We keep getting asked for a ready-made motorised linear slide: one axis, a flat table that moves back and forth, motor included. The buyers are small workshops that build their own routers, engravers and dispensing machines, run them all day and pay for every repair themselves. A dead motor should be a ten-minute swap with hex keys and no realigning. Sooner or later someone will drive the table into the end of its travel, and that shouldn't cost them a repair. It lives indoors in wood and plastic dust. Figure on 2,000 a year.

It needs 200 mm of stroke, lying flat, with 25 kg on the table, and 470 N of push at 80 mm/s. It should move in steps of 0.05 mm or finer and land within 0.1 mm of where it's told. Keep it inside 500 x 135 x 75 mm and under 5 kg, so one person can lift it in. It bolts to 20-series slotted aluminium frames with M5 hardware, at whatever spot the customer picks. Their fixtures sit flat on the table and use M5 holes 80 mm apart along the travel, in rows 60 and 100 mm apart across it. They have 24 V supplies and step-and-direction drivers good for 3 A a phase, and they stock NEMA 23 motors. Let the mount accept a NEMA 17 as well for light jobs. Limit switches are theirs.

I want it built for about €180, bought parts and labour included. We have saws, CNC mills and lathes, a laser, a press brake, welding and printers. We also have regular suppliers for castings, mouldings, profiles, plating, anodising and catalogue motion parts, so use whatever makes sense.

**Design reasoning**

**What the table has to resist**

The payload is 250 N down. The working thrust is 470 N, and it may act at the table's top face, above the line of the drive. The hardest steady case is the table driven into its end: the motor then pushes with its full holding torque until it stalls. That load sizes the end supports, their fixings and the stops. A blow at full speed is harder still, and isn't covered yet.

**Turning a NEMA 23 motor into 470 N**

A toothed belt is cheap, but a 12.7 mm pulley needs 470 N x 6.35 mm = 3.0 N m. It also moves 0.2 mm per full step, four times too coarse. A plain trapezoidal screw of 4 mm lead, at about 35% efficiency, needs 470 x 0.004 / (2π x 0.35) = 0.85 N m at 1,200 rpm. I expect about 0.33 N m there from a 1.2 N m motor on 24 V.

A ball screw of the same lead, at 90%, gives 2π x 0.9 x 0.33 / 0.004 = 467 N, just about the thrust asked for. It also gives 4 / 200 = 0.02 mm per full step. So I take a 12 x 4 rolled screw, grade C7, which allows about 0.05 mm of lead error over 300 mm. A ground screw would spend the budget on accuracy that nobody asked for. With a 9.8 mm root and 306 mm between bearing centres, its first whirling speed is above 10,000 rpm, far from the 1,200 it runs at.

In a stall, 1.2 N m becomes 1,690 N.

**Guiding the table without sag**

Two 16 mm round rods held only at their ends, 290 mm apart, would sag about 0.1 mm under 125 N each. An engraver would see that in its depth of cut. Two 15 mm profile rails, 80 mm apart and supported all along, avoid it.

One block on each rail is enough. Thrust at the table top acts 25.5 mm above the screw, so 470 N makes 12 N m, or 6 N m a block, against about 100 N m static in catalogues. Two blocks a rail would add some 60 mm of length, nearly all the room left, and two more blocks to pay for.

**Fitting 200 mm of stroke into the length**

The motor sits in line. Folded back beside a 100 mm base, its 56.4 mm body would break the 135 mm width.

The supports stand 287 mm apart, face to face. That is the stroke, 32 mm each side of the table's middle for the stops, and 11.5 mm of run-out at each end. Braking at 0.5 m/s² from 80 mm/s takes 6.4 mm, so the user's limit switches can sit at the ends of the stroke.

The table passes over both supports. Their tops are at 52 mm and the blocks' at 48 mm, so 4.5 mm spacers lift the table to clear the supports by 0.5 mm. The whole slide is 434 x 120 x 66 mm.

**A base that is also the mounting**

A solid slab of 370 x 100 x 20 mm weighs 2.0 kg, against 0.76 kg for slotted profile of that size. The slab would take the slide past 5 kg, and it would still need slots. I use 20-series profile in 6063-T6, sawn to length. Its upper slots hold rails and supports by hammer nuts, and its lower and edge slots take the customer's M5 hardware anywhere along it.

Slots don't align anything. Four dowel holes for the two supports are therefore reamed in one set-up. A setting bar pinned in those holes aligns the rails with the screw.

**Holding the screw's thrust**

Both supports are bought units, ordered with bolt holes 40 mm apart to suit the slots. The fixed one holds a preloaded angular contact pair and takes thrust both ways. At the tail, a 606 bearing slides in a 17.02 mm bore as the screw warms.

Two M5 screws at 2,000 N preload hold a support by friction up to about 2 x 2,000 x 0.2 = 800 N. A stall needs 1,690 N, so each support also has two 4 mm dowels. They bear in the profile's 1.8 mm skin, of which 1.5 mm is left below the lead-in. With no help from friction that is 1,690 / (2 x 4 x 1.5) = 141 MPa, against a yield of about 170 MPa. The thin slot lips under the preloaded nuts are loaded hard too, and are to be tested; if they give, longer slot nuts must spread the load.

**Stops that don't tip the supports**

Without stops, the blocks' end screws would strike the supports. The nut housing therefore stops the table 2.6 mm earlier.

The floating support is only 14 mm long. Pushed at screw height, it would pull 1,690 x 17 / (2 x 7) = 2,050 N at each nut, more than the preload. Two toes on the housing meet it 4.8 mm above its seat instead, which pulls 580 N. The fixed support is 23 mm long and sees at most 1,690 x 17 / (2 x 11.5) = 1,250 N.

**A motor that comes off in one piece**

The motor bolts to a 10 mm plate. Two shoulder screws in reamed holes hold the plate to the base end and locate it. They sit beside the motor, so plate and motor come away together and return to the same place.

A jaw coupling separates as they are pulled back. Gaps of 0.7 mm at its jaw tips, and of 0.2 mm on each side of its spider, keep thrust off the motor. The stock shaft stands out 21 mm: 10 pass through the plate, 4 cross the gap and 7 lie in the hub. That is a short grip on a 10 mm hub. It isn't yet shown to hold 1.2 N m; if it slips, the motor needs a longer shaft.

A NEMA 17 has a 22 mm pilot, far too small for the plate's 38.15 mm seat. Its M3 screws alone, in 3.4 mm holes, could leave it 0.2 mm off centre. A loose ring, 38.1 mm outside and 22.05 mm inside, fills the seat and keeps it within 0.05 mm.

**Making 2,000 a year**

Table, nut housing and motor plate are milled from 6061-T6. Castings would need tooling and the same finish machining. Each part has its related seats cut in one set-up. The spacers are laser-cut and faced, and the NEMA 17 ring is turned. All are anodised against wear and handling.

**Dust and wiring**

The blocks and the ball nut have wipers, and the fixed support has a lip seal on its screw side. Nothing electrical travels, so there is no cable chain. The motor draws 2.8 A a phase through a plug-in lead rated for 3 A. The lead ships coiled on the base, in the last 16.5 mm of the stroke, and must be lifted off first. Another 37 loose M5 hammer nuts and the NEMA 17 ring go with the slide.

**Assembly and repair**

1. Rails go on against the setting bar, then the blocks.
2. Screw, nut housing and both supports are built up as one unit, whose dowels drop into the base's holes.
3. Spacers and table follow. The table is tightened to the nut housing first and to the blocks last, so the nut centres it.
4. Coupling, then motor with plate, finish it.

A worn screw comes out the same way in reverse, as one unit.

**Check against the brief**

- Stroke 200 mm: met.
- 25 kg: met with the load centred, at about 130 N a block on blocks rated in kilonewtons. A tall or off-centre load tips the single block on each rail, and is to be tested.
- 470 N at 80 mm/s: missed by estimate, at 467 N before the drag of seals and bearings; it rests on the motor's estimated torque at speed and has no margin. A motor with more torque at 1,200 rpm on 24 V and 3 A must be found and tested. If it holds more than 1.2 N m, supports, dowels and stops have to be worked out again for its stall: at 1.9 N m the fixed support's nuts would see 1,250 x 1.9 / 1.2 = 1,980 N, all but their whole preload.
- Steps of 0.05 mm: met, 0.02 mm.
- Within 0.1 mm: to be tested. The screw's lead error uses about half, and the rails follow an unmachined profile face. The nut's play, still to be specified, and the screw's growth as it warms must fit in the rest.
- Size: met, 434 x 120 x 66 mm; 438 mm long with the table against the far stop.
- Under 5 kg: met by estimate, 4.0 kg.
- Frames: met, with the customer's own M5 brackets on the edge slots, or screws up through the frame into the lower ones.
- Fixtures: met, M5 holes 80 mm apart along the travel, in rows 60 and 100 mm apart, with all screw heads sunk.
- 24 V and 3 A: met, 2.8 A a phase.
- NEMA 23: met for motors with an 8 mm shaft that stands out 21 to 24 mm; other diameters need another hub.
- NEMA 17: met by the mount. It bolts on and the loose ring centres it, but it needs another coupling hub.
- Dust: to be tested; the screw itself is uncovered, and the rails' screw holes still need caps.
- Running all day: not shown. The life of screw, blocks and thrust bearings at 470 N has to be worked out from their load ratings.
- Driven into the end: at a crawl, the pull on the supports' screws stays below their preload; slot lips and thrust bearings are to be tested, the bearings' static rating first checked against 1,690 N. At full speed, missed: motor and screw spin with about 0.3 J and the loaded table adds 0.08 J, which at a guessed stiffness of 10 to 30 N/µm makes √(2 x 0.38 J x stiffness) = 2.8 to 4.8 kN. That can dent those bearings and the dowel holes in the base. Each stop needs a sprung buffer that fits in the 11.5 - 6.4 = 5.1 mm left after braking, its stiffness worked out and tested at full speed to keep the blow below the stall load. The toes have only 1 mm to the blocks and can't grow, so the far buffer has to sit low on the floating support and spread their push.
- Ten-minute motor swap: to be timed. Hex keys undo all seven screws, and shoulder screws and pilot seat save realigning.
- €180: not costed; quotes for 2,000 a year and labour must be added up before release. Stock profile, a rolled screw, one block a rail and catalogue supports serve it.

There is no brake. Mounted upright, the table can drop when power goes, so that use needs one added.

**Rigid stops and a motor short of push**

The model that follows has neither the buffers nor the stronger motor yet. Both hold up the slide's release.

design.py (build123d, millimetres) builds the pieces and their assembly, and ends with product, the parts list, where each made piece names the folder of its shop programs. Its other words: bodies: what moves as one, the first standing still; joins: how the copies of a body hold; joints: a tree, each at 0 in the pose drawn; couples: gears, screws, belts and cables; cables: drawn only; order: each copy with the way it comes from, and how far; show: about six seconds of the product at work; beside: lies by the product; carries: the load of its use; yearly: how many are made in a year; spec: the ratings, loads, sizes and flows of such a product; turn: leaves its place by turning; drives: what moves each axis; tools: tool points with their payload; unit: two parts of one bought reducer or screw. Part 1 of 2:

FILE: design.py
"""Ball screw slide, 200 mm stroke: a NEMA 23 stepper drives a 12 x 4 ball screw; the table rides on two 15 mm rails."""

from math import cos, degrees, pi, radians, sin, sqrt

from build123d import *


# x runs from the far end of the base to the motor. Pieces that lie along the screw are built along their own Z, with Y up.

# ---- Screws and holes
CAP_HEAD = {2.5: (4.5, 2), 3: (5.5, 2.5), 4: (7, 3), 5: (8.5, 4)}  # ISO 4762: head diameter, key size
LOW_HEAD = (9, 1.5, 3)  # M5 low-profile screw: head diameter, head height, key size
PITCH = {2: 0.4, 2.5: 0.45, 3: 0.5, 4: 0.7, 5: 0.8}
CLEAR = {2.5: 2.9, 3: 3.4, 4: 4.5, 5: 5.5}
EDGE, BORE_LEAD = 0.5, 0.3  # edge chamfers and lead-ins
TAP_ROOM = 2  # pitches of core hole under a blind thread
FIT_PLAY = 0.02  # by which a pilot is under its H7 hole

# ---- Base: 20-series T-slot profile, 20 x 100
BASE_L, BASE_W, BASE_H, BASE_R = 370, 100, 20, 1.5
SLOT_PITCH, SLOT_W, SLOT_LIP = 20, 6.2, 1.8
SLOT_ROOM, SLOT_DEPTH, WEB, DIE_R = 10.8, 5.8, 1.7, 0.4  # inner section
CORE_D, CORE_FIT_DEPTH, CORE_TAP_DEPTH = 4.2, 7, 17
SLOTS = [SLOT_PITCH * i for i in range(-2, 3)]

# ---- Hammer nuts for 20-series slots
TNUT_L, TNUT_W, TNUT_HEAD, TNUT_NECK, TNUT_TAPER, TNUT_TOOTH = 10.2, 6, 2.6, 1.4, 1.8, 0.6

# ---- Guides: HGR15 rails, HGH15CA blocks
RAIL_X, RAIL_L, RAIL_W, RAIL_H, RAIL_Y = 11, 290, 15, 15, 2 * SLOT_PITCH
RAIL_PITCH, RAIL_HOLES, RAIL_CBORE, RAIL_CBORE_DEPTH = 60, 5, 7.5, 5.3
RAIL_FOOT, RAIL_WAIST, RAIL_WAIST_TOP, RAIL_LEAD = 3.2, 11, 7.8, 1
BLOCK_W, BLOCK_H, BLOCK_L, BLOCK_LIFT, BLOCK_HOLES, BLOCK_TAP_DEPTH = 34, 28, 39.4, 4.3, 26, 5.5
BLOCK_CAP_L, BLOCK_CAP_H, BLOCK_WIPER_L, OIL_PORT_H, GREASE_H = 7.5, 26, 2, 19, 22.5
GUIDE_BALL, GUIDE_BALLS, BALL_ROW_X, LOOP_R = 2.778, 32, 7.4, 2.9
BALL_ROWS = [(14.6, 15), (9.6, -15)]  # height of each loaded row and the slope of its circuit
BLOCK_CORNER, CAP_W, CAP_CORNER, OIL_PORT_D, OIL_PORT_DEPTH = 1.5, 33.4, 2.5, 3, 1.8
CAP_PANEL, CAP_PANEL_H, CAP_NOTCH = (2.5, 10, 0.2), 11, (2.5, 0.8, 0.8)  # in each side of an end cap: length, height, depth
WIPER_LIP_W, WIPER_LIP_L, WIPER_SINK, END_SINK_D, GREASE_SINK_D = 1.2, 1, 1, 4.8, 5.8
END_SCREW, END_SCREW_L, END_TAP_DEPTH, GREASE_L = (13.2, 12.1), 14, 7, 6
RAIL_GAP, WIPER_GAP, RACE_R, RETURN_R = 0.4, 0.05, 1.4, 1.5
RETAINER, RETAINER_D, STRIP_INNER, STRIP_OUTER, STRIP_T = (8.6, 12.1), 1, 6.6, 12, 1

# ---- Ball screw SFU1204, with ends for size 8 supports
AXIS_H = 17
AXIS_Z = BASE_H + AXIS_H
SCREW_D, LEAD, SCREW_BALL, BALL_CIRCLE_R, GROOVE_R = 12, 4, 2.381, 6.15, 1.25
SCREW_X, SHOULDER_X = 10, 301
JOURNAL_D, JOURNAL_L, LOCK_PITCH, LOCK_THREAD_L, STUB_D, END_L = 8, 23, 1, 12, 6, 45
TAIL_D, TAIL_L, CLIP_D, CLIP_W, CLIP_T = 6, 9, 5.7, 0.8, 0.7
TAIL_KEY, TAIL_KEY_DEPTH = 3, 4  # a key in the tail holds the screw while its locknut is tightened
NUT_D, NUT_L, NUT_BORE, FLANGE_D, FLANGE_T, FLANGE_FLATS, FLANGE_PCD = 22, 35, 12.6, 42, 8, 30, 32
NUT_WIPER_D, NUT_WIPER_L, WIPER_SCREW_D, WIPER_SCREW_L = 16, 4, 2, 3
CIRCUITS, CIRCUIT_STEP, CIRCUIT_BALLS, BALL_STEP = 3, LEAD * 4 / 3, 13, 23
RETURN_L, RETURN_W, RETURN_SLANT, RETURN_PLAY = 11.5, 4.2, 72, 0.2

# ---- Table, spacers and nut housing
TABLE_X, STROKE = 175, 200
STOP_X = 32  # from the middle of the table to the toes and to the nose of the nut housing, which meet the supports before the blocks do
TABLE_L, TABLE_W, TABLE_T, TABLE_R = 100, 120, 10, 5
LOAD_HOLES = [(x, side * y) for x in (-40, 40) for y in (30, 50) for side in (-1, 1)]
BLOCK_SCREWS = [(i * BLOCK_HOLES / 2, side * RAIL_Y + j * BLOCK_HOLES / 2) for side in (-1, 1) for i in (-1, 1) for j in (-1, 1)]
BLOCK_CBORE, BLOCK_CBORE_DEPTH = 8.5, 5
HOUSING_SCREWS = [(x, y) for x in (-12, 12) for y in (-17.5, 17.5)]
HOUSING_CBORE, HOUSING_CBORE_DEPTH = 9, 5.5
SPACER_L, SPACER_T, SPACER_R = 38, 4.5, 1  # faced to suit each lot of blocks, so that the nut lies level with the supports
TABLE_Z = BASE_H + BLOCK_H + SPACER_T
HOUSING_L, HOUSING_W, HOUSING_UNDER = 36, 44, 15
HOUSING_BORE, PILOT_BORE_L = 21.5, 28  # bored H7 over this length, for the body of the SFU1204 nut
NOSE_W, NOSE_UNDER, NOSE_TOP = 24, 8, 15
TOE_L, TOE_H, TOE_ROOM_D = 13, 7, 43  # beside the flange, and 1 longer than the heads of its screws stand
FLANGE_SCREW_D = 4
HOUSING_AHEAD = STOP_X - TOE_L  # from the flange seat to the middle of the table
HOUSING_TOP = TABLE_Z - AXIS_Z
HOUSING_TAP_DEPTH, FLANGE_TAP_DEPTH = 9, 9.5
DOWEL_D, DOWEL_L, DOWEL_OUT, DOWEL_DEPTH, DOWEL_SEAT, DOWEL_SLIP, DOWEL_YS = 4, 10, 4, 5, 3.98, 4.03, (-17.5, 17.5)
NUT_X = TABLE_X - HOUSING_AHEAD - FLANGE_T

# ---- Support units EK08 (fixed) and EF08 (floating), ordered with their bolt holes at the pitch of the slots and with dowel holes
SUPPORT_W, SUPPORT_H, SUPPORT_SHOULDER, SUPPORT_BOSS = 52, 32, 25, 25
SUPPORT_SCREW_L, SUPPORT_YS = 30, (-SLOT_PITCH, SLOT_PITCH)
SUPPORT_DOWEL_Z, SUPPORT_DOWEL_YS = 7, (-SLOT_PITCH / 2, SLOT_PITCH / 2)  # two dowels take each support's thrust into the base
FIXED_L, FLOAT_X, FLOAT_L = 23, 0, 14
STROKE_START = (FLOAT_X + FLOAT_L + SHOULDER_X - STROKE) / 2  # midway between the supports, which leaves 11.5 of run-out at each end
THRUST_BEARING, TAIL_BEARING, MOTOR_BEARING = (8, 19, 6), (6, 17, 6), (8, 22, 7)  # bore, outside, width
THRUST_BALLS, THRUST_RELIEF = 11, 0.4
FLOAT_BORE = 17.02  # the outer ring slides as the screw warms
COLLAR_D, COLLAR_L, COLLAR_BORE, SEAL_D, SEAL_L, SHOULDER_BORE = 12, 6, 8.03, 18, 3, 16.4
SEAL_NIP = 0.15  # a side, of the seal in its seat and of its lip on the collar
COVER_W, COVER_H, COVER_T, COVER_R, COVER_GAP, COVER_HOLE, COVER_RELIEF = 22.6, 25.6, 3.5, 3.5, 0.2, 12.6, 1
COVER_DRAW = 0.4  # under the cover, so that it bears on the outer rings alone
COVER_SCREWS = [(x, y) for x in (-8, 8) for y in (-9, 9)]
COVER_CBORE, COVER_CBORE_DEPTH, COVER_TAP_DEPTH, SPIGOT_D = 5, 2.5, 6, 18.95
COVER_FLOOR, COVER_SCREW_L = FIXED_L - COVER_T - COVER_DRAW, 6
PAIR_END = COLLAR_L + 2 * THRUST_BEARING[2]
LOCKNUT_AF, LOCKNUT_D, LOCKNUT_L, LOCKNUT_NECK = 14, 17.5, 6.5, 1.5
LOCKNUT_X = SHOULDER_X + PAIR_END + COLLAR_L
LOCK_SCREW_Z = (LOCKNUT_L + LOCKNUT_NECK) / 2
PAD_D, PAD_L, LOCK_SCREW_L = 2.4, 1.5, 3

# ---- Jaw coupling, 25 x 30
COUPLING_X = SHOULDER_X + JOURNAL_L + LOCK_THREAD_L  # set against the stub's shoulder, close to the plate, so that the other hub grips 7 of the motor's short shaft
COUPLING_D, COUPLING_L, COUPLING_TURN = 25, 30, -40
HUB_L, JAW_L, JAW_ANGLE, JAW_ROOT_R, SLIT_W, CLAMP_Y, CLAMP_SEAT, CLAMP_CBORE = 10, 9.3, 45, 1, 0.8, 8, 3.5, 6
JAW_INNER_D, SLIT_PAST, HUB_PLAY = 11, 8, 0.02
SPIDER_D, SPIDER_T = 24.6, 9.6
SPIDER_HUB, SPIDER_HOLE = 10.4, 7
SPIDER_PRELOAD = 0.4  # degrees by which each arm is wider than its gap

# ---- Motor plate, for NEMA 23 and NEMA 17 faces
PLATE_W, PLATE_T, PLATE_BOTTOM, PLATE_TOP, PLATE_R, PLATE_BORE = 98, 10, 3, 66, 3, 23
PLATE_SCREW_YS, CORE_Y = (-RAIL_Y, RAIL_Y), BASE_H / 2 - AXIS_Z  # beside the motor, so that plate and motor are put on and taken off as one
FIT_D, FIT_L, FIT_THREAD_D, FIT_THREAD_L = 6, 16, 5, 9.5  # the plate screws are shoulder screws in reamed holes, and dowel the plate to the base
FIT_HEAD, FIT_NECK = (10, 4.5, 3), (3.9, 2)  # head diameter, head height, key size; diameter and length of the thread's relief
NEMA23_HOLES = 47.14
PILOT_D, PILOT_L, PILOT_SEAT, PILOT_SEAT_DEPTH = 38.1, 1.6, 38.15, 2  # NEMA 23 pilot and its seat
NEMA17_HOLES, NEMA17_CBORE, NEMA17_CBORE_DEPTH = 31, 6, 4
PILOT_RING_BORE, PILOT_RING_AT = 22.05, (300, -105)  # a loose ring centres the 22 mm pilot of a NEMA 17 in the NEMA 23 seat; it lies on the floor

# ---- Stepper 23HS5628
MOTOR_X = BASE_L + PLATE_T
MOTOR_W, MOTOR_R, MOTOR_FLANGE, FRONT_L, STACK_L, REAR_L, NOTCH_R = 56.4, 3.5, 4.5, 10, 33, 11, 5
STACK_END = FRONT_L + STACK_L
MOTOR_L = STACK_END + REAR_L
TIE_SCREWS = [(x, y) for x in (-15, 15) for y in (-24, 24)]
TIE_WINDOW, MOTOR_HOLE, MOTOR_EDGE_R, SEAM = (6, 3), 5.2, 1.5, 0.2
TIE_L, TIE_SINK, TIE_CBORE, SHAFT_HOLE = 50, 3, 6, 9
SHAFT_D = 8
SHAFT_OUT = 21  # NEMA 23, from the mounting face
SHAFT_COLLAR, BOSS_D, BEARING_Z = 10, 26, (0.5, 45)
WAVE_D, WAVE_BORE, WAVE_T = 21.6, 17, 0.6
ROTOR_D, ROTOR_HALF, ROTOR_TEETH, AIR_GAP, MAGNET_D, MAGNET_T = 35, 14.5, 50, 0.1, 30, 3
POLES, POLE_W, SHOE_R, SHOE_ANGLE, YOKE_R, TOOTH_GAP = 8, 6, 19.2, 40, 24.5, (1.2, 0.7)
LINER, COIL_T, COIL_R, CAP_ROOM = 0.5, 4, (19.8, 23.8), (5, 7.5)
SOCKET_L, SOCKET_H, SOCKET_DEPTH, SOCKET_MOUTH, HOOD_W, HOOD_OUT = 29.9, 6.1, 7.5, 32.5, 36, 30  # JST XH, 11 ways
WAY_PITCH = 2.5
WAYS = [WAY_PITCH * i for i in range(-5, 6, 2)]  # every second way has a contact
BOARD_T, BOARD_W, PIN_W = 1.2, 13, 0.64

# ---- Motor lead, coiled on the base as it is delivered
PLUG_L, PLUG_W, PLUG_T, PLUG_AT, PLUG_TURN = 28.3, 7.5, 4.1, (285, 15), 62  # JST XHP-11
PLUG_IN, PLUG_PLAY, KEY_W, KEY_H, CRIMP_ROOM = 6, 0.2, 1.2, 0.7, (1.9, 12, 2.6)
WIRE_D, WIRE_PITCH, LEAD_AT, LEAD_HALF, LEAD_CURL = 1.5, 1.6, (279.5, 4), (20, 17.5), (0.05, 0.02)  # two even turns
WIRES = [("red", WAYS[5]), ("blue", WAYS[3]), ("green", WAYS[2]), ("yellow", WAYS[0])]
PHASES = [(4, (WAYS[3], WAYS[5])), (5, (WAYS[0], WAYS[2]))]  # first pole and contacts of each phase

# ---- Spare hammer nuts on the floor: x, y, turn
SPARES_UPRIGHT = [
    (210, -84.5, 20), (205.5, -92.5, 5), (216.5, -91, 50), (224, -92, 60), (205.5, -101.5, 100), (214.5, -100.5, 165),
    (222.5, -103, 75), (209, -120, 70), (232.5, -97.5, 25), (259, -96, 145), (251, -101, 135), (243.5, -106.5, 35),
    (241, -117, 115), (240.5, -126.5, 0), (255.5, -125, 85), (263.5, -127, 55), (271, -116.5, 65), (269.5, -89.5, 100)]
SPARES_ON_NECK = [
    (203, -110.5, 170), (213.5, -109.5, 10), (219.5, -116, 40), (245.5, -79, 10), (236.5, -87, 155), (245.5, -91.5, 110),
    (251.5, -88.5, 115), (235.5, -103, 25), (228, -110, 100), (234.5, -118, 115), (248.5, -112.5, 25), (257.5, -112, 100)]
SPARES_ON_SIDE = [(242, -97.5, 115), (250, -119.5, 45), (250, -130.5, 110), (263.5, -116, 85), (268.5, -108.5, 0), (260.5, -104, 5), (268.5, -101, 95)]

UP = (Align.CENTER, Align.CENTER, Align.MIN)
DOWN = (Align.CENTER, Align.CENTER, Align.MAX)
SIDES = (-1, 1)


def square(size):
    return [(i * size / 2, j * size / 2) for i in SIDES for j in SIDES]


def polar(r, angle):
    return r * cos(radians(angle)), r * sin(radians(angle))


def from_above(height):
    """The plane of a top face of a piece that is built along Z with Y up; its y runs along -Z."""
    return Plane((0, height, 0), x_dir=(1, 0, 0), z_dir=(0, 1, 0))


def ends(part):
    """The outer edges of the two end faces along Z."""
    faces = part.faces().filter_by(Plane.XY).sort_by(Axis.Z)
    return faces[0].outer_wire().edges() + faces[-1].outer_wire().edges()


def rims(part, d, *heights):
    """The circular edges of diameter d at the given Z."""
    return [e for e in part.edges().filter_by(GeomType.CIRCLE) if abs(2 * e.radius - d) < 1e-4 and any(abs(e.arc_center.Z - z) < 1e-4 for z in heights)]


def sector(r, angle):
    with BuildSketch() as sketch:
        with BuildLine():
            Polyline(polar(r, -angle / 2), (0, 0), polar(r, angle / 2))
            ThreePointArc(polar(r, angle / 2), (r, 0), polar(r, -angle / 2))
        make_face()
    return sketch.sketch


# ---- Patterns that follow from the sizes
FLANGE_SCREWS = [polar(FLANGE_PCD / 2, 45 + 90 * i) for i in range(4)]
SUPPORT_DOWELS = [(x + SUPPORT_DOWEL_Z, y) for x in (FLOAT_X, SHOULDER_X) for y in SUPPORT_DOWEL_YS]
RAIL_SCREW_ZS = [RAIL_L / 2 + RAIL_PITCH * (i - (RAIL_HOLES - 1) / 2) for i in range(RAIL_HOLES)]
LOADED_ROWS = [(side * BALL_ROW_X, y) for side in SIDES for y, _ in BALL_ROWS]
LOOPS = [Pos(side * BALL_ROW_X, y) * Rot(0, 0, 90 - side * (90 - slope)) * Pos(LOOP_R, 0) for side in SIDES for y, slope in BALL_ROWS]
TRACK_Z = (SCREW_X - NUT_X) % LEAD  # where the track passes +X in the nut
CIRCUIT_PLACES = [Pos(0, 0, TRACK_Z + z) * Rot(0, 0, 360 * z / LEAD) for z in (3 * LEAD + CIRCUIT_STEP * i for i in range(CIRCUITS))]
WIPER_SCREWS = [Pos(0, NUT_D / 2 - WIPER_SCREW_L - EDGE, z) * Rot(-90, 0, 0) for z in (NUT_WIPER_L / 2, NUT_L - NUT_WIPER_L / 2)]
LOADED_ANGLE = BALL_STEP * (CIRCUIT_BALLS - 1)
RETURN_PLANE = Plane((0, 0, LEAD * LOADED_ANGLE / 720), x_dir=(0, 0, 1), z_dir=(*polar(1, LOADED_ANGLE / 2 + 180), 0))


# ================================================================ Made pieces

def base_section():
    half, mouth, room = BASE_H / 2, SLOT_W / 2, SLOT_ROOM / 2
    floor, lip, web = half - SLOT_DEPTH, half - SLOT_LIP, WEB / sqrt(2)
    slot = [(mouth, half + 1), (mouth, lip), (room, lip), (room, room + web), (floor - web, floor)]
    void = [(half - floor, floor - web), (half - room - WEB, room + WEB - web), (half - room - WEB, lip)]
    slot += [(-x, y) for x, y in reversed(slot)]
    void += [(-x, y) for x, y in reversed(void)]
    void += [(x, -y) for x, y in reversed(void)]
    with BuildSketch() as section:
        RectangleRounded(BASE_W, BASE_H, BASE_R)
        with Locations(*[Location((x, 0), turn) for x in SLOTS for turn in (0, 180)], Location((SLOTS[0], 0), 90), Location((SLOTS[-1], 0), -90)):
            Polygon(*reversed(slot), align=None, mode=Mode.SUBTRACT)
        with GridLocations(SLOT_PITCH, 0, len(SLOTS) - 1, 1):
            Polygon(*void, align=None, mode=Mode.SUBTRACT)
        fillet([v for v in section.vertices() if abs(v.X) < BASE_W / 2 - BASE_R - 0.1 or abs(v.Y) < half - BASE_R - 0.1], DIE_R)
        with GridLocations(SLOT_PITCH, 0, len(SLOTS), 1):
            Circle(CORE_D / 2, mode=Mode.SUBTRACT)
    return section.sketch


def make_base():
    with BuildPart() as base:
        extrude(base_section(), BASE_L)
        with Locations(*[(x, 0, BASE_L) for x in PLATE_SCREW_YS]):
            Hole(FIT_THREAD_D / 2, CORE_TAP_DEPTH)  # M5
            CounterSinkHole(FIT_D / 2, FIT_D / 2 + BORE_LEAD, CORE_FIT_DEPTH, 90)  # H7
        with Locations(from_above(BASE_H / 2)):
            with Locations(*[(across, -along) for along, across in SUPPORT_DOWELS]):
                CounterSinkHole(DOWEL_SLIP / 2, DOWEL_SLIP / 2 + BORE_LEAD, DOWEL_OUT, 90)
    return base.part


def make_table():
    with BuildPart() as table:
        with BuildSketch():
            RectangleRounded(TABLE_L, TABLE_W, TABLE_R)
        extrude(amount=TABLE_T)
        chamfer(ends(table.part), EDGE)
        with Locations(Plane.XY.offset(TABLE_T)):
            with Locations(*BLOCK_SCREWS):
                CounterBoreHole(CLEAR[4] / 2, BLOCK_CBORE / 2, BLOCK_CBORE_DEPTH)
            with Locations(*HOUSING_SCREWS):
                CounterBoreHole(CLEAR[5] / 2, HOUSING_CBORE / 2, HOUSING_CBORE_DEPTH)
            with Locations(*LOAD_HOLES):
                Hole(5 / 2)  # M5
        with Locations(*[(0, y) for y in DOWEL_YS]):
            Cylinder(DOWEL_SLIP / 2, DOWEL_DEPTH, align=UP, mode=Mode.SUBTRACT)
        chamfer(rims(table.part, DOWEL_SLIP, 0), EDGE)
    return table.part


def make_spacer():
    with BuildPart() as spacer:
        with BuildSketch():
            RectangleRounded(SPACER_L, BLOCK_W, SPACER_R)
            with Locations(*square(BLOCK_HOLES)):
                Circle(CLEAR[4] / 2, mode=Mode.SUBTRACT)
        extrude(amount=SPACER_T)
    return spacer.part


def make_nut_housing():
    """The flange of the ball nut bears on z = 0. The nose is the stop against the fixed support; the two toes
    are the stop against the short floating one, which they meet at its foot so as not to tip it."""
    with BuildPart() as housing:
        with BuildSketch() as outline:
            with Locations((0, (HOUSING_TOP - HOUSING_UNDER) / 2)):
                RectangleRounded(HOUSING_W, HOUSING_TOP + HOUSING_UNDER, EDGE)
        extrude(amount=HOUSING_L)
        with BuildSketch():
            add(outline.sketch)
            with Locations((0, TOE_H - HOUSING_UNDER)):
                Rectangle(2 * HOUSING_W, HOUSING_W, align=(Align.CENTER, Align.MIN), mode=Mode.SUBTRACT)
            Circle(TOE_ROOM_D / 2, mode=Mode.SUBTRACT)
        extrude(amount=-TOE_L)
        with BuildSketch():
            with Locations((0, NOSE_UNDER)):
                Rectangle(NOSE_W, NOSE_TOP - NOSE_UNDER, align=(Align.CENTER, Align.MIN))
        extrude(amount=HOUSING_AHEAD + STOP_X)
        with Locations(-Plane.XY):
            CounterBoreHole(HOUSING_BORE / 2, NUT_D / 2, PILOT_BORE_L)
        chamfer(rims(housing.part, NUT_D, 0), EDGE)
        with Locations(*FLANGE_SCREWS):
            Cylinder(FLANGE_SCREW_D / 2, FLANGE_TAP_DEPTH, align=UP, mode=Mode.SUBTRACT)  # M4
        with Locations(from_above(HOUSING_TOP)):
            with Locations(*[(across, along - HOUSING_AHEAD) for along, across in HOUSING_SCREWS]):
                Hole(5 / 2, HOUSING_TAP_DEPTH)  # M5
            with Locations(*[(across, -HOUSING_AHEAD) for across in DOWEL_YS]):
                CounterSinkHole(DOWEL_SEAT / 2, DOWEL_D / 2 + EDGE, DOWEL_L - DOWEL_OUT, 90)
    return housing.part


def make_motor_plate():
    """The base bears on z = 0, the motor on the other face."""
    with BuildPart() as plate:
        with BuildSketch():
            with Locations((0, (PLATE_TOP + PLATE_BOTTOM) / 2 - AXIS_Z)):
                RectangleRounded(PLATE_W, PLATE_TOP - PLATE_BOTTOM, PLATE_R)
        extrude(amount=PLATE_T)
        with Locations(Plane.XY.offset(PLATE_T)):
            CounterBoreHole(PLATE_BORE / 2, PILOT_SEAT / 2, PILOT_SEAT_DEPTH)  # NEMA 23 pilot
            with Locations(*square(NEMA23_HOLES)):
                Hole(5 / 2)  # M5
            with Locations(*[(x, CORE_Y) for x in PLATE_SCREW_YS]):
                CounterSinkHole(FIT_D / 2, FIT_D / 2 + BORE_LEAD, counter_sink_angle=90)  # H7
        with Locations(-Plane.XY):
            with Locations(*square(NEMA17_HOLES)):
                CounterBoreHole(CLEAR[3] / 2, NEMA17_CBORE / 2, NEMA17_CBORE_DEPTH)
        chamfer(rims(plate.part, PILOT_SEAT, PLATE_T), EDGE)
    return plate.part


def make_pilot_ring():
    """Fills the motor plate's NEMA 23 seat when a NEMA 17 is fitted."""
    with BuildPart() as ring:
        Cylinder(PILOT_D / 2, PILOT_L, align=UP)
        chamfer(ends(ring.part), BORE_LEAD)
        Hole(PILOT_RING_BORE / 2)
        chamfer(rims(ring.part, PILOT_RING_BORE, 0, PILOT_L), BORE_LEAD)
    return ring.part


# ================================================================ Standard parts

def make_cap_screw(d, length):
    head, key = CAP_HEAD[d]
    with BuildPart() as screw:
        Cylinder(head / 2, d, align=UP)
        Cylinder(d / 2, length, align=DOWN)
        chamfer(rims(screw.part, head, d) + rims(screw.part, d, -length), d / 10)
        with BuildSketch(Plane.XY.offset(d)):
            RegularPolygon(key / 2, 6, major_radius=False)
        extrude(amount=-0.55 * d, mode=Mode.SUBTRACT)
    return screw.part


def make_low_screw():
    head, height, key = LOW_HEAD
    with BuildPart() as screw:
        Cylinder(head / 2, height, align=UP)
        Cylinder(5 / 2, SUPPORT_SCREW_L, align=DOWN)  # M5
        chamfer(rims(screw.part, head, height) + rims(screw.part, 5, -SUPPORT_SCREW_L), BORE_LEAD)
        with BuildSketch(Plane.XY.offset(height)):
            RegularPolygon(key / 2, 6, major_radius=False)
        extrude(amount=-0.8 * key, mode=Mode.SUBTRACT)
    return screw.part


def make_shoulder_screw():
    (head, height, key), (neck, neck_l) = FIT_HEAD, FIT_NECK
    with BuildPart() as screw:
        Cylinder(head / 2, height, align=UP)
        Cylinder((FIT_D - FIT_PLAY) / 2, FIT_L, align=DOWN)
        Cylinder(neck / 2, FIT_L + neck_l, align=DOWN)
        with Locations((0, 0, -FIT_L - neck_l)):
            Cylinder(FIT_THREAD_D / 2, FIT_THREAD_L - neck_l, align=DOWN)
        chamfer(rims(screw.part, head, height) + rims(screw.part, FIT_THREAD_D, -FIT_L - FIT_THREAD_L), EDGE)
        chamfer(rims(screw.part, FIT_D - FIT_PLAY, -FIT_L), BORE_LEAD)
        with BuildSketch(Plane.XY.offset(height)):
            RegularPolygon(key / 2, 6, major_radius=False)
        extrude(amount=-0.8 * key, mode=Mode.SUBTRACT)
    return screw.part


def make_pan_screw(d, length, head, height):
    with BuildPart() as screw:
        Cylinder(head / 2, height, align=UP)
        fillet(rims(screw.part, head, height), height / 2)
        Cylinder(d / 2, length, align=DOWN)
        with BuildSketch(Plane.XY.offset(height)):
            Rectangle(d, d / 4)
            Rectangle(d / 4, d)
        extrude(amount=-height / 2, mode=Mode.SUBTRACT)
    return screw.part


def make_set_screw(d, length):
    with BuildPart() as screw:
        Cylinder(d / 2, length, align=DOWN)
        chamfer(rims(screw.part, d, -length), 0.12 * d)
        with BuildSketch():
            RegularPolygon(d / 4, 6, major_radius=False)
        extrude(amount=-0.4 * length, mode=Mode.SUBTRACT)
    return screw.part


def make_dowel():
    with BuildPart() as dowel:
        Cylinder(DOWEL_D / 2, DOWEL_L, align=UP)
        chamfer(ends(dowel.part), DOWEL_D / 10)
    return dowel.part


def make_hammer_nut(d):
    """Its serrated wings bear on z = 0. Seen from the neck, the rounded corners lead as its screw is tightened:
    it turns a quarter clockwise in the slot, until the square corners stop it across."""
    with BuildPart() as nut:
        with BuildSketch(Plane.XZ) as side:
            Rectangle(TNUT_L, TNUT_HEAD, align=(Align.CENTER, Align.MAX))
            chamfer(side.vertices().group_by(Axis.Y)[0], TNUT_TAPER)
            with Locations(*[(way * (TNUT_L / 2 - TNUT_TOOTH * i), 0) for way in SIDES for i in (1, 2, 3)]):
                Rectangle(TNUT_TOOTH / 2, TNUT_TOOTH / 2, rotation=45, mode=Mode.SUBTRACT)
        extrude(amount=TNUT_W / 2, both=True)
        with BuildSketch() as plan:
            Rectangle(TNUT_L, TNUT_W)
            fillet([v for v in plan.vertices() if v.X * v.Y < 0], TNUT_W / 2)
        extrude(amount=-TNUT_HEAD, mode=Mode.INTERSECT)
        with BuildSketch() as neck:
            Rectangle(TNUT_W, TNUT_W)
            fillet([v for v in neck.vertices() if v.X * v.Y < 0], TNUT_W / 2)
        extrude(amount=TNUT_NECK)
        Hole(d / 2)
    return nut.part


def race(bearing):
    """Radius of the ball circle, ball diameter, and the depth of the rings' section."""
    bore, outside, _ = bearing
    depth = (outside - bore) / 2
    return (bore + outside) / 4, 0.58 * depth, depth


def make_inner_ring(bearing):
    (bore, _, width), (circle, ball, depth) = bearing, race(bearing)
    with BuildPart() as ring:
        Cylinder(bore / 2 + 0.32 * depth, width, align=UP)
        Hole(bore / 2)
        with Locations((0, 0, width / 2)):
            Torus(circle, ball / 2 + 0.02, mode=Mode.SUBTRACT)
    return ring.part


def make_outer_ring(bearing):
    """With its balls and both shields."""
    (bore, outside, width), (circle, ball, depth) = bearing, race(bearing)
    with BuildPart() as ring:
        Cylinder(outside / 2, width, align=UP)
        chamfer(ends(ring.part), 0.3)
        Hole(bore / 2 + 0.32 * depth + 0.1)
        with Locations((0, 0, width / 2)):
            Cylinder(outside / 2 - 0.27 * depth, width - 1.2, mode=Mode.SUBTRACT)
            with PolarLocations(circle, 7):
                Sphere(ball / 2)
        with Locations((0, 0, 0), (0, 0, width)):
            Cylinder(outside / 2 - 0.22 * depth, 0.6, mode=Mode.SUBTRACT)
    return ring.part


def make_thrust_outer_rings():
    """The matched pair with its balls, face to face (DF): the high shoulders lie outward, and each takes the thrust one way."""
    (_, outside, width), (circle, ball, depth) = THRUST_BEARING, race(THRUST_BEARING)
    shoulder = outside / 2 - 0.27 * depth
    with BuildPart() as rings:
        Cylinder(outside / 2, width, align=UP)
        chamfer(ends(rings.part), BORE_LEAD)
        with Locations((0, 0, width)):
            CounterBoreHole(shoulder, shoulder + THRUST_RELIEF, (width - ball / 2) / 2)
        with Locations((0, 0, width / 2)):
            with PolarLocations(circle, THRUST_BALLS):
                Sphere(ball / 2)
        mirror(about=Plane.XY.offset(width))
    return rings.part


def make_thrust_inner_rings():
    with BuildPart() as rings:
        with Locations((0, 0, 0), (0, 0, THRUST_BEARING[2])):
            add(make_inner_ring(THRUST_BEARING))
    return rings.part


def make_seal():
    lip, out = COLLAR_D / 2 - SEAL_NIP, SEAL_D / 2 + SEAL_NIP
    with BuildPart() as seal:
        with BuildSketch(Plane.XZ):
            Polygon((lip + 0.6, 0), (out, 0), (out, SEAL_L), (out - 1, SEAL_L), (out - 1, 1), (lip + 1.1, 1), (lip + 0.6, SEAL_L - 0.4), (lip, SEAL_L - 0.6), align=None)
        revolve(axis=Axis.Z)
    return seal.part


def make_circlip():
    """DIN 471, for a 6 mm shaft."""
    with BuildPart() as clip:
        with BuildSketch():
            with Locations((0, -0.2)):
                Circle(CLIP_D / 2 + 1.1)
            with Locations((-1.4, 4), (1.4, 4)):
                Circle(1.3)
                Circle(0.6, mode=Mode.SUBTRACT)
            Circle(CLIP_D / 2, mode=Mode.SUBTRACT)
            Rectangle(0.6, 6, align=(Align.CENTER, Align.MIN), mode=Mode.SUBTRACT)
        extrude(amount=CLIP_T)
    return clip.part


# ---- Support units: z = 0 faces the far end

def support_block(length):
    """The body that both supports share, with its two screw holes and its two dowel holes."""
    shoulder, top = SUPPORT_SHOULDER - AXIS_H, SUPPORT_H - AXIS_H
    with BuildPart() as block:
        with BuildSketch() as outline:
            with Locations((0, -AXIS_H)):
                Rectangle(SUPPORT_W, SUPPORT_SHOULDER, align=(Align.CENTER, Align.MIN))
                Rectangle(SUPPORT_BOSS, SUPPORT_H, align=(Align.CENTER, Align.MIN))
            chamfer([v for v in outline.vertices() if v.Y > top - 0.1 or (v.Y > 0 and abs(v.X) > SUPPORT_BOSS / 2 + 0.1)], EDGE)
        extrude(amount=length)
        with Locations(from_above(shoulder)):
            with Locations(*[(x, -length / 2) for x in SUPPORT_YS]):
                Hole(CLEAR[5] / 2)
        with Locations(Plane((0, -AXIS_H, SUPPORT_DOWEL_Z), x_dir=(1, 0, 0), z_dir=(0, -1, 0))):
            with Locations(*[(x, 0) for x in SUPPORT_DOWEL_YS]):
                CounterSinkHole(DOWEL_SEAT / 2, DOWEL_D / 2 + EDGE, DOWEL_L - DOWEL_OUT, 90)
    return block.part


def make_fixed_housing():
    with BuildPart() as housing:
        add(support_block(FIXED_L))
        with Locations((0, 0, FIXED_L)):
            CounterBoreHole(SHOULDER_BORE / 2, THRUST_BEARING[1] / 2, FIXED_L - COLLAR_L)
        Cylinder(SEAL_D / 2, SEAL_L, align=UP, mode=Mode.SUBTRACT)
        with BuildSketch(Plane.XY.offset(COVER_FLOOR)):
            RectangleRounded(COVER_W + 2 * COVER_GAP, COVER_H + 2 * COVER_GAP, COVER_R)
        extrude(amount=FIXED_L, mode=Mode.SUBTRACT)
        with Locations(*[(x, y, COVER_FLOOR) for x, y in COVER_SCREWS]):
            Hole(2.5 / 2, COVER_TAP_DEPTH)  # M2.5
        chamfer(rims(housing.part, THRUST_BEARING[1], COVER_FLOOR), BORE_LEAD)
        chamfer(rims(housing.part, SEAL_D, 0), EDGE)
    return housing.part


def make_floating_housing():
    with BuildPart() as housing:
        add(support_block(FLOAT_L))
        Hole(FLOAT_BORE / 2)
        chamfer(rims(housing.part, FLOAT_BORE, 0, FLOAT_L), EDGE)
    return housing.part


def make_bearing_cover():
    """Its spigot, at z = 0, clamps the outer rings of the bearing pair."""
    length = FIXED_L - PAIR_END
    with BuildPart() as cover:
        with BuildSketch(Plane.XY.offset(length)):
            RectangleRounded(COVER_W, COVER_H, COVER_R)
        extrude(amount=-COVER_T)
        Cylinder(SPIGOT_D / 2, length, align=UP)
        Hole(COVER_HOLE / 2)
        Cylinder(SHOULDER_BORE / 2, COVER_RELIEF, align=UP, mode=Mode.SUBTRACT)
        with Locations(*[(x, y, length) for x, y in COVER_SCREWS]):
            CounterBoreHole(CLEAR[2.5] / 2, COVER_CBORE / 2, COVER_CBORE_DEPTH, COVER_T)
        chamfer(rims(cover.part, SPIGOT_D, 0), BORE_LEAD)
    return cover.part


def make_collar():
    with BuildPart() as collar:
        Cylinder(COLLAR_D / 2, COLLAR_L, align=UP)
        chamfer(ends(collar.part), EDGE)
        Hole(COLLAR_BORE / 2)
        chamfer(rims(collar.part, COLLAR_BORE, 0, COLLAR_L), BORE_LEAD)
    return collar.part


def make_locknut():
    """The set screw lies along +X, in a corner of the square."""
    with BuildPart() as nut:
        with BuildSketch(Plane.XY.offset(LOCKNUT_NECK)):
            Rectangle(LOCKNUT_AF, LOCKNUT_AF, rotation=45)
            Circle(LOCKNUT_D / 2, mode=Mode.INTERSECT)
        extrude(amount=LOCKNUT_L - LOCKNUT_NECK)
        Cylinder(COLLAR_D / 2, LOCKNUT_NECK, align=UP)
        Hole(JOURNAL_D / 2)  # M8 x 1
        with Locations(Plane((0, 0, LOCK_SCREW_Z), z_dir=(1, 0, 0))):
            Cylinder(3 / 2, LOCKNUT_D, align=UP, mode=Mode.SUBTRACT)  # M3
    return nut.part


def make_lock_pad():
    with BuildPart() as pad:
        Cylinder(PAD_D / 2, PAD_L, align=UP)
    return pad.part


# ---- Jaw coupling

def coupling_hub(shaft_d):
    """Two jaws on X, the slit toward +Y, the clamp screw coming from -X."""
    with BuildPart() as hub:
        Cylinder(COUPLING_D / 2, HUB_L + JAW_L, align=UP)
        chamfer(rims(hub.part, COUPLING_D, 0), EDGE)
        with BuildSketch(Plane.XY.offset(HUB_L)):
            Circle(JAW_INNER_D / 2)
            with PolarLocations(0, 2, 90):
                add(sector(COUPLING_D, 180 - JAW_ANGLE))
        extrude(amount=JAW_L, mode=Mode.SUBTRACT)
        fillet(hub.edges().filter_by(GeomType.LINE).filter_by_position(Axis.Z, HUB_L - 0.1, HUB_L + 0.1), JAW_ROOT_R)
        Hole((shaft_d + HUB_PLAY) / 2)
        chamfer(rims(hub.part, shaft_d + HUB_PLAY, 0), BORE_LEAD)
        with Locations((0, -SLIT_PAST, 0)):
            Box(SLIT_W, COUPLING_D, HUB_L, align=(Align.CENTER, Align.MIN, Align.MIN), mode=Mode.SUBTRACT)
        with Locations(Plane((0, CLAMP_Y, HUB_L / 2), z_dir=(-1, 0, 0))):
            Hole(3 / 2)  # M3
            Cylinder(CLEAR[3] / 2, COUPLING_D, align=UP, mode=Mode.SUBTRACT)
            with Locations((0, 0, CLAMP_SEAT)):
                Cylinder(CLAMP_CBORE / 2, COUPLING_D, align=UP, mode=Mode.SUBTRACT)
    return hub.part


def make_screw_hub():
    return coupling_hub(STUB_D)


def make_motor_hub():
    return coupling_hub(SHAFT_D)


def make_spider():
    with BuildPart() as spider:
        with BuildSketch():
            with PolarLocations(0, 4):
                add(sector(SPIDER_D / 2, 90 - JAW_ANGLE + SPIDER_PRELOAD))
            Circle(SPIDER_HOLE / 2, mode=Mode.SUBTRACT)
        extrude(amount=SPIDER_T)
        fillet(spider.edges().filter_by(GeomType.LINE).filter_by(Plane.XY), JAW_ROOT_R)
        Cylinder(SPIDER_HUB / 2, SPIDER_T, align=UP)
        Hole(SPIDER_HOLE / 2)
    return spider.part


# ---- Linear guide: z along the rail, y up from its seat

def rail_outline(gap=0):
    foot, waist = RAIL_W / 2 + gap, RAIL_WAIST / 2 + gap
    slope = foot - waist
    right = [(foot, 0), (foot, RAIL_FOOT), (waist, RAIL_FOOT + slope), (waist, RAIL_WAIST_TOP), (foot, RAIL_WAIST_TOP + slope), (foot, RAIL_H + gap)]
    with BuildSketch() as outline:
        Polygon(*right, *[(-x, y) for x, y in reversed(right)], align=None)
    return outline.sketch


def rail_section():
    with BuildSketch() as section:
        add(rail_outline())
        with Locations(*LOADED_ROWS):
            Circle(RACE_R, mode=Mode.SUBTRACT)
    return section.sketch


def make_rail():
    with BuildPart() as rail:
        extrude(rail_section(), RAIL_L)
        with BuildSketch(from_above(RAIL_H)) as plan:
            Rectangle(RAIL_W, RAIL_L, align=(Align.CENTER, Align.MAX))
            chamfer(plan.vertices(), RAIL_LEAD)
        extrude(amount=-RAIL_H, mode=Mode.INTERSECT)
        chamfer(rail.faces().sort_by(Axis.Y)[-1].outer_wire().edges().filter_by(Axis.X), EDGE)
        with Locations(from_above(RAIL_H)):
            with Locations(*[(0, -z) for z in RAIL_SCREW_ZS]):
                CounterBoreHole(CLEAR[4] / 2, RAIL_CBORE / 2, RAIL_CBORE_DEPTH, RAIL_H)
                CounterSinkHole(RAIL_CBORE / 2, RAIL_CBORE / 2 + BORE_LEAD, RAIL_CBORE_DEPTH, 90)
    return rail.part


def block_section(width, height, corner, gap):
    with BuildSketch() as section:
        with Locations((0, BLOCK_LIFT)):
            Rectangle(width, height - BLOCK_LIFT, align=(Align.CENTER, Align.MIN))
        chamfer(section.vertices().group_by(Axis.Y)[-1], corner)
        add(rail_outline(gap), mode=Mode.SUBTRACT)
        with Locations(*[(side * END_SCREW[0], END_SCREW[1]) for side in SIDES]):
            Circle(2.5 / 2, mode=Mode.SUBTRACT)
    return section.sketch


def make_block_body():
    with BuildPart() as body:
        with BuildSketch():
            add(block_section(BLOCK_W, BLOCK_H, BLOCK_CORNER, RAIL_GAP))
            with Locations(*LOOPS):
                with Locations((-LOOP_R, 0)):
                    Circle(RACE_R, mode=Mode.SUBTRACT)  # raceways
                with Locations((LOOP_R, 0)):
                    Circle(RETURN_R, mode=Mode.SUBTRACT)  # return bores
            with Locations((0, BLOCK_LIFT)):
                Rectangle(2 * STRIP_OUTER, 2 * STRIP_T, mode=Mode.SUBTRACT)
            with Locations((0, RETAINER[1])):
                SlotCenterToCenter(2 * RETAINER[0], RETAINER_D, mode=Mode.SUBTRACT)
        extrude(amount=BLOCK_L / 2, both=True)
        with Locations(from_above(BLOCK_H)):
            with Locations(*square(BLOCK_HOLES)):
                Hole(4 / 2, BLOCK_TAP_DEPTH)  # M4
    return body.part


def make_block_cap():
    with BuildPart() as cap:
        extrude(block_section(CAP_W, BLOCK_CAP_H, CAP_CORNER, RAIL_GAP), BLOCK_CAP_L)
        with Locations(*LOOPS):
            Torus(LOOP_R, RETURN_R, rotation=(90, 0, 0), mode=Mode.SUBTRACT)  # turning channels
        with Locations((0, GREASE_H)):
            Hole(4 / 2)
        with Locations(*[Plane((side * BLOCK_W / 2, OIL_PORT_H, BLOCK_CAP_L / 2), z_dir=(side, 0, 0)) for side in SIDES]):
            Hole(OIL_PORT_D / 2, OIL_PORT_DEPTH)
        for (length, height, depth), middle in ((CAP_PANEL, CAP_PANEL_H), (CAP_NOTCH, BLOCK_LIFT + CAP_NOTCH[1] / 2)):
            with Locations(*[(side * CAP_W / 2, middle, BLOCK_CAP_L / 2) for side in SIDES]):
                Box(2 * depth, height, length, mode=Mode.SUBTRACT)
    return cap.part


def make_block_wiper():
    section = block_section(CAP_W, BLOCK_CAP_H, CAP_CORNER, WIPER_GAP)
    with BuildPart() as wiper:
        extrude(section, BLOCK_WIPER_L)
        with BuildSketch():
            add(section)
            add(rail_outline(WIPER_LIP_W), mode=Mode.INTERSECT)
        extrude(amount=BLOCK_WIPER_L + WIPER_LIP_L)
        with Locations(*[(side * END_SCREW[0], END_SCREW[1], BLOCK_WIPER_L) for side in SIDES]):
            Hole(END_SINK_D / 2, WIPER_SINK)
        with Locations((0, GREASE_H, BLOCK_WIPER_L)):
            CounterBoreHole(4 / 2, GREASE_SINK_D / 2, WIPER_SINK)
    return wiper.part


def make_block_balls():
    """One circuit: the loaded row at -X, the return row at +X."""
    half_way, count = BLOCK_L + pi * LOOP_R, GUIDE_BALLS // 2
    spots = []
    for run in (half_way * i / count for i in range(count)):
        x, z = polar(LOOP_R, degrees(max(run - BLOCK_L, 0) / LOOP_R))
        z += min(run, BLOCK_L) - BLOCK_L / 2
        spots += [(x, 0, z), (-x, 0, -z)]
    with BuildPart() as balls:
        with Locations(*spots):
            Sphere(GUIDE_BALL / 2)
    return balls.part


def make_block_retainer():
    with BuildPart() as wire:
        Cylinder(RETAINER_D / 2, BLOCK_L)
    return wire.part


def make_block_strip():
    with BuildPart() as strip:
        Box(STRIP_OUTER - STRIP_INNER, STRIP_T, BLOCK_L, align=(Align.CENTER, Align.MIN, Align.CENTER))
    return strip.part


# ---- Ball screw: the groove passes +X at z = 0 of the screw

def groove_turn():
    """One right-hand turn of the ball track."""
    with BuildPart() as turn:
        with BuildLine():
            path = Helix(LEAD, LEAD, BALL_CIRCLE_R)
        with BuildSketch(Plane.XZ):
            with Locations((BALL_CIRCLE_R, 0)):
                Circle(GROOVE_R)
        sweep(path=path, is_frenet=True)
    return turn.part


def make_ball_screw():
    length = SHOULDER_X - SCREW_X
    clip_z = -TAIL_BEARING[2] - CLIP_W
    with BuildPart() as screw:
        Cylinder(SCREW_D / 2, length, align=UP)
        with Locations(*[(0, 0, LEAD * i) for i in range(-1, length // LEAD + 2)]):
            add(groove_turn(), mode=Mode.SUBTRACT)
        Cylinder(TAIL_D / 2, TAIL_L, align=DOWN)
        with BuildSketch(Plane.XY.offset(clip_z)):
            Circle(TAIL_D)
            Circle(CLIP_D / 2, mode=Mode.SUBTRACT)
        extrude(amount=CLIP_W, mode=Mode.SUBTRACT)
        with BuildSketch(Plane.XY.offset(-TAIL_L)):
            RegularPolygon(TAIL_KEY / 2, 6, major_radius=False)
        extrude(amount=TAIL_KEY_DEPTH, mode=Mode.SUBTRACT)
        with Locations((0, 0, length)):
            Cylinder(JOURNAL_D / 2, JOURNAL_L + LOCK_THREAD_L, align=UP)
            Cylinder(STUB_D / 2, END_L, align=UP)
        chamfer(rims(screw.part, TAIL_D, -TAIL_L) + rims(screw.part, STUB_D, length + END_L) + rims(screw.part, JOURNAL_D, length + JOURNAL_L + LOCK_THREAD_L), EDGE)
    return screw.part


def return_window(inner, outer):
    """The slanted window in which the balls cross the crest, between two radii."""
    with BuildPart() as window:
        with BuildSketch(RETURN_PLANE):
            SlotOverall(RETURN_L, RETURN_W, rotation=RETURN_SLANT)
        extrude(amount=NUT_D)
        with BuildSketch():
            Circle(outer)
            Circle(inner, mode=Mode.SUBTRACT)
        extrude(amount=NUT_D, both=True, mode=Mode.INTERSECT)
    return window.part


def make_ball_nut():
    with BuildPart() as nut:
        with BuildSketch():
            Circle(FLANGE_D / 2)
            Rectangle(FLANGE_D, FLANGE_FLATS, mode=Mode.INTERSECT)
            with Locations(*FLANGE_SCREWS, (FLANGE_PCD / 2, 0), (-FLANGE_PCD / 2, 0)):
                Circle(CLEAR[4] / 2, mode=Mode.SUBTRACT)
        extrude(amount=FLANGE_T)
        Cylinder((NUT_D - FIT_PLAY) / 2, NUT_L, align=UP)
        chamfer(rims(nut.part, NUT_D - FIT_PLAY, NUT_L), EDGE)
        Hole(NUT_BORE / 2)
        with Locations((0, 0, 0), (0, 0, NUT_L)):
            Cylinder(NUT_WIPER_D / 2, 2 * NUT_WIPER_L, mode=Mode.SUBTRACT)
        with Locations(*[(0, 0, TRACK_Z + LEAD * i) for i in range(-1, NUT_L // LEAD + 1)]):
            add(groove_turn(), mode=Mode.SUBTRACT)
        with Locations(*CIRCUIT_PLACES):
            add(return_window(1, NUT_D), mode=Mode.SUBTRACT)
        with Locations(*WIPER_SCREWS):
            Cylinder(WIPER_SCREW_D / 2, FLANGE_D, align=UP, mode=Mode.SUBTRACT)  # M2
    return nut.part


def make_nut_return():
    with BuildPart() as plug:
        add(return_window(SCREW_D / 2 + SCREW_BALL + RETURN_PLAY, NUT_D / 2 - RETURN_PLAY))
    return plug.part


def make_nut_balls():
    """One circuit: most of a turn in the track, and two balls on their way back over the crest."""
    rise, over = LEAD * LOADED_ANGLE / 360, (SCREW_D + SCREW_BALL + RETURN_PLAY) / 2
    spots = [(*polar(BALL_CIRCLE_R, BALL_STEP * i), rise * i / (CIRCUIT_BALLS - 1)) for i in range(CIRCUIT_BALLS)]
    spots += [(*polar(over, LOADED_ANGLE + (360 - LOADED_ANGLE) * i / 3), rise * (1 - i / 3)) for i in (1, 2)]
    with BuildPart() as balls:
        with Locations(*spots):
            Sphere(SCREW_BALL / 2)
    return balls.part


def make_nut_wiper():
    with BuildPart() as wiper:
        Cylinder(NUT_WIPER_D / 2, NUT_WIPER_L, align=UP)
        Hole(NUT_BORE / 2)
        with Locations(WIPER_SCREWS[0]):
            Cylinder(WIPER_SCREW_D / 2, WIPER_SCREW_L, align=UP, mode=Mode.SUBTRACT)  # dimple for its set screw
    return wiper.part


# ---- Stepper: z = 0 is its mounting face, the socket looks toward -X

def motor_section():
    """The square with a notch at each corner for the mounting screws."""
    reach = MOTOR_W / 2 - NEMA23_HOLES / 2 + NOTCH_R
    with BuildSketch() as section:
        Rectangle(MOTOR_W, MOTOR_W)
        with Locations(*square(MOTOR_W)):
            RectangleRounded(2 * reach, 2 * reach, NOTCH_R, mode=Mode.SUBTRACT)
        fillet([v for v in section.vertices() if max(abs(v.X), abs(v.Y)) > MOTOR_W / 2 - 0.1], MOTOR_EDGE_R)
    return section.sketch


def octagon(apothem):
    with BuildSketch() as sketch:
        RegularPolygon(apothem, POLES, major_radius=False, rotation=180 / POLES)
    return sketch.sketch


def make_front_cap():
    with BuildPart() as cap:
        with BuildSketch():
            RectangleRounded(MOTOR_W, MOTOR_W, MOTOR_R)
            with Locations(*square(NEMA23_HOLES)):
                Circle(MOTOR_HOLE / 2, mode=Mode.SUBTRACT)
        extrude(amount=MOTOR_FLANGE)
        extrude(motor_section(), FRONT_L)
        Cylinder(PILOT_D / 2, PILOT_L, align=DOWN)
        with BuildSketch(Plane.XY.offset(FRONT_L)):
            add(octagon(YOKE_R))
        extrude(amount=-CAP_ROOM[0], mode=Mode.SUBTRACT)
        Cylinder(BOSS_D / 2, BEARING_Z[0] + MOTOR_BEARING[2], align=UP)
        with Locations((0, 0, FRONT_L)):
            CounterBoreHole(SHAFT_HOLE / 2, MOTOR_BEARING[1] / 2, FRONT_L - BEARING_Z[0])
        with Locations((0, 0, BEARING_Z[0])):
            Cylinder(WAVE_BORE / 2, EDGE, align=DOWN, mode=Mode.SUBTRACT)  # clears the inner ring
        with Locations(*TIE_SCREWS):
            Hole(3 / 2)  # M3
        with BuildSketch():
            with Locations(*[(x, y * MOTOR_W / 2 / abs(y)) for x, y in TIE_SCREWS]):
                SlotCenterToCenter(MOTOR_W - 2 * TIE_SCREWS[1][1], TIE_WINDOW[0], rotation=90)
        extrude(amount=TIE_WINDOW[1], mode=Mode.SUBTRACT)
    return cap.part


def make_stator():
    bore = ROTOR_D / 2 + AIR_GAP
    with BuildPart() as stator:
        with BuildSketch():
            add(motor_section())
            add(octagon(YOKE_R), mode=Mode.SUBTRACT)
            with PolarLocations(0, POLES):
                Rectangle(YOKE_R + 1, POLE_W, align=(Align.MIN, Align.CENTER))
                add(sector(SHOE_R, SHOE_ANGLE))
            Circle(bore, mode=Mode.SUBTRACT)
            with Locations(*[Rot(0, 0, 360 * pole / POLES + 360 * i / ROTOR_TEETH) * Pos(bore, 0) for pole in range(POLES) for i in range(-2, 3)]):
                Rectangle(2 * TOOTH_GAP[1], TOOTH_GAP[0], mode=Mode.SUBTRACT)
            with Locations(*TIE_SCREWS):
                Circle(CLEAR[3] / 2, mode=Mode.SUBTRACT)
        extrude(amount=STACK_L)
        chamfer(ends(stator.part), SEAM)
    return stator.part

def make_insulator():
    """Lines half of the stack, from its middle outward."""
    length = STACK_L / 2 + LINER
    with BuildPart() as liner:
        with BuildSketch():
            add(octagon(YOKE_R))
            add(octagon(COIL_R[1]), mode=Mode.SUBTRACT)
            with PolarLocations(SHOE_R, POLES):
                Rectangle(COIL_R[0] - SHOE_R, POLE_W + 2 * LINER + 2 * COIL_T, align=(Align.MIN, Align.CENTER))
        extrude(amount=length + COIL_T)
        with PolarLocations(SHOE_R, POLES):
            Box(YOKE_R - SHOE_R, POLE_W + 2 * LINER, length, align=(Align.MIN, Align.CENTER, Align.MIN))
            Box(YOKE_R, POLE_W, STACK_L / 2, align=(Align.MIN, Align.CENTER, Align.MIN), mode=Mode.SUBTRACT)
        split(bisect_by=Plane.XY.offset(LINER), keep=Keep.TOP)
    return liner.part


def make_winding():
    """One coil on each pole."""
    width, length = POLE_W + 2 * LINER, STACK_L + 2 * LINER
    with BuildPart() as winding:
        with BuildSketch(*[Rot(0, 0, 360 * pole / POLES) * Plane.YZ.offset(COIL_R[0]).location for pole in range(POLES)]):
            RectangleRounded(width + 2 * COIL_T, length + 2 * COIL_T, COIL_T)
            Rectangle(width, length, mode=Mode.SUBTRACT)
        extrude(amount=COIL_R[1] - COIL_R[0])
    return winding.part


def make_rear_cap():
    """z = 0 is the face on the stack."""
    seat = BEARING_Z[1] - STACK_END
    with BuildPart() as cap:
        with BuildSketch():
            add(motor_section())
            RectangleRounded(HOOD_OUT, HOOD_W, MOTOR_EDGE_R, align=(Align.MAX, Align.CENTER))
        extrude(amount=REAR_L)
        chamfer(cap.faces().sort_by(Axis.Z)[-1].edges(), EDGE)
        with BuildSketch():
            add(octagon(YOKE_R))
            Rectangle(MOTOR_W, SOCKET_L + PLUG_PLAY, align=(Align.MAX, Align.CENTER))
        extrude(amount=CAP_ROOM[1], mode=Mode.SUBTRACT)
        with Locations((0, 0, seat)):
            Cylinder(BOSS_D / 2, CAP_ROOM[1], align=UP)
        Cylinder(MOTOR_BEARING[1] / 2, seat + MOTOR_BEARING[2] + WAVE_T, align=UP, mode=Mode.SUBTRACT)
        Hole(SHAFT_HOLE / 2)
        with Locations(*[(x, y, REAR_L) for x, y in TIE_SCREWS]):
            CounterBoreHole(CLEAR[3] / 2, TIE_CBORE / 2, TIE_SINK)
    return cap.part


def make_motor_shaft():
    shoulder = BEARING_Z[0] + MOTOR_BEARING[2]
    with BuildPart() as shaft:
        with Locations((0, 0, -SHAFT_OUT)):
            Cylinder(SHAFT_D / 2, SHAFT_OUT + BEARING_Z[1] + MOTOR_BEARING[2], align=UP)
        chamfer(ends(shaft.part), EDGE)
        with Locations((0, 0, shoulder)):
            Cylinder(SHAFT_COLLAR / 2, BEARING_Z[1] - shoulder, align=UP)
    return shaft.part


def make_rotor_half():
    with BuildPart() as half:
        with BuildSketch():
            Circle(ROTOR_D / 2)
            with PolarLocations(ROTOR_D / 2, ROTOR_TEETH):
                Rectangle(2 * TOOTH_GAP[1], TOOTH_GAP[0], mode=Mode.SUBTRACT)
            Circle(SHAFT_COLLAR / 2, mode=Mode.SUBTRACT)
        extrude(amount=ROTOR_HALF)
    return half.part


def make_ring(outside, bore, thickness):
    with BuildPart() as ring:
        Cylinder(outside / 2, thickness, align=UP)
        Hole(bore / 2)
    return ring.part


def make_socket():
    """Open toward -X, with two key slots in the wall on z = 0."""
    with BuildPart() as socket:
        Box(SOCKET_DEPTH, SOCKET_L, SOCKET_H, align=(Align.MIN, Align.CENTER, Align.MIN))
        with Locations((0, 0, SOCKET_H / 2)):
            Box(PLUG_IN, PLUG_L + PLUG_PLAY, PLUG_T + PLUG_PLAY, align=(Align.MIN, Align.CENTER, Align.CENTER), mode=Mode.SUBTRACT)
        with Locations(*[(0, y) for y in (WAYS[0], WAYS[-1])]):
            Box(PLUG_IN, KEY_W + PLUG_PLAY, SOCKET_H / 2, align=(Align.MIN, Align.CENTER, Align.MIN), mode=Mode.SUBTRACT)
        add(make_socket_pins(), mode=Mode.SUBTRACT)
    return socket.part


def make_socket_pins():
    """Six angled contacts, soldered through the board."""
    with BuildPart() as pins:
        with Locations(*[(SOCKET_DEPTH - PIN_W / 2, y, (SOCKET_H - PIN_W) / 2) for y in WAYS]):
            Box(PLUG_IN, PIN_W, PIN_W, align=(Align.MAX, Align.CENTER, Align.MIN))
            Box(PIN_W, PIN_W, (SOCKET_H + PIN_W) / 2 + BOARD_T, align=(Align.MAX, Align.CENTER, Align.MIN))
    return pins.part


def make_socket_board():
    with BuildPart() as board:
        with Locations((SOCKET_MOUTH - HOOD_OUT, 0, SOCKET_H)):
            Box(BOARD_W, SOCKET_L, BOARD_T, align=(Align.MIN, Align.CENTER, Align.MIN))
        add(make_socket_pins(), mode=Mode.SUBTRACT)
    return board.part


def make_plug():
    """The wires enter at -Y; two ribs key it."""
    with BuildPart() as plug:
        Box(PLUG_L, PLUG_W, PLUG_T, align=UP)
        with Locations(*[(x, 0, PLUG_T) for x in (WAYS[0], WAYS[-1])]):
            Box(KEY_W, PLUG_W, KEY_H, align=UP)
        with Locations((0, -PLUG_W / 2, PLUG_T / 2)):
            with GridLocations(WAY_PITCH, 0, 2 * len(WAYS) - 1, 1):
                Box(*CRIMP_ROOM, mode=Mode.SUBTRACT)
                Box(PIN_W, 2 * PLUG_W, PIN_W, mode=Mode.SUBTRACT)
    return plug.part


# ================================================================ Places

def along(x, y=0, z=AXIS_Z, turn=0):
    """The place of a piece whose Z runs along the screw and whose Y points up."""
    return Location(Plane((x, y, z), x_dir=(0, 1, 0), z_dir=(1, 0, 0))) * Rot(0, 0, turn)


FLIP = Rot(0, 180, 0)
TABLE_TOP = TABLE_Z + TABLE_T
RAIL_SPOTS = [(RAIL_X + z, side * RAIL_Y) for side in SIDES for z in RAIL_SCREW_ZS]
SUPPORT_SPOTS = [(x, y) for x in (FLOAT_X + FLOAT_L / 2, SHOULDER_X + FIXED_L / 2) for y in SUPPORT_YS]
BLOCKS = [along(TABLE_X, side * RAIL_Y, BASE_H) for side in SIDES]
BLOCK_ENDS = [block * end * Pos(0, 0, BLOCK_L / 2) for block in BLOCKS for end in (Location(), FLIP)]
WIPER_SEAT = BLOCK_CAP_L + BLOCK_WIPER_L - WIPER_SINK
NUT = along(NUT_X)
PAIR = along(SHOULDER_X + COLLAR_L)
LOCKNUT = along(LOCKNUT_X, turn=COUPLING_TURN + 90)
LOCK_HOLE = LOCKNUT * Pos(JOURNAL_D / 2, 0, LOCK_SCREW_Z) * Rot(0, 90, 0)
HUBS = [along(COUPLING_X, turn=COUPLING_TURN), along(COUPLING_X + COUPLING_L, turn=COUPLING_TURN + 90) * FLIP]
MOTOR = along(MOTOR_X)
STACK_MIDDLE = MOTOR * Pos(0, 0, FRONT_L + STACK_L / 2)
SOCKET = MOTOR * Pos(-SOCKET_MOUTH, 0, STACK_END)
PLUG = Pos(*PLUG_AT, BASE_H) * Rot(0, 0, PLUG_TURN)

if __name__ == "__main__":
    m4x14, m5_nut, m4_nut = make_cap_screw(4, 14), make_hammer_nut(5), make_hammer_nut(4)
    rail, block_body, block_cap, block_wiper, block_balls = make_rail(), make_block_body(), make_block_cap(), make_block_wiper(), make_block_balls()
    nut_return, nut_balls, insulator, rotor_half = make_nut_return(), make_nut_balls(), make_insulator(), make_rotor_half()
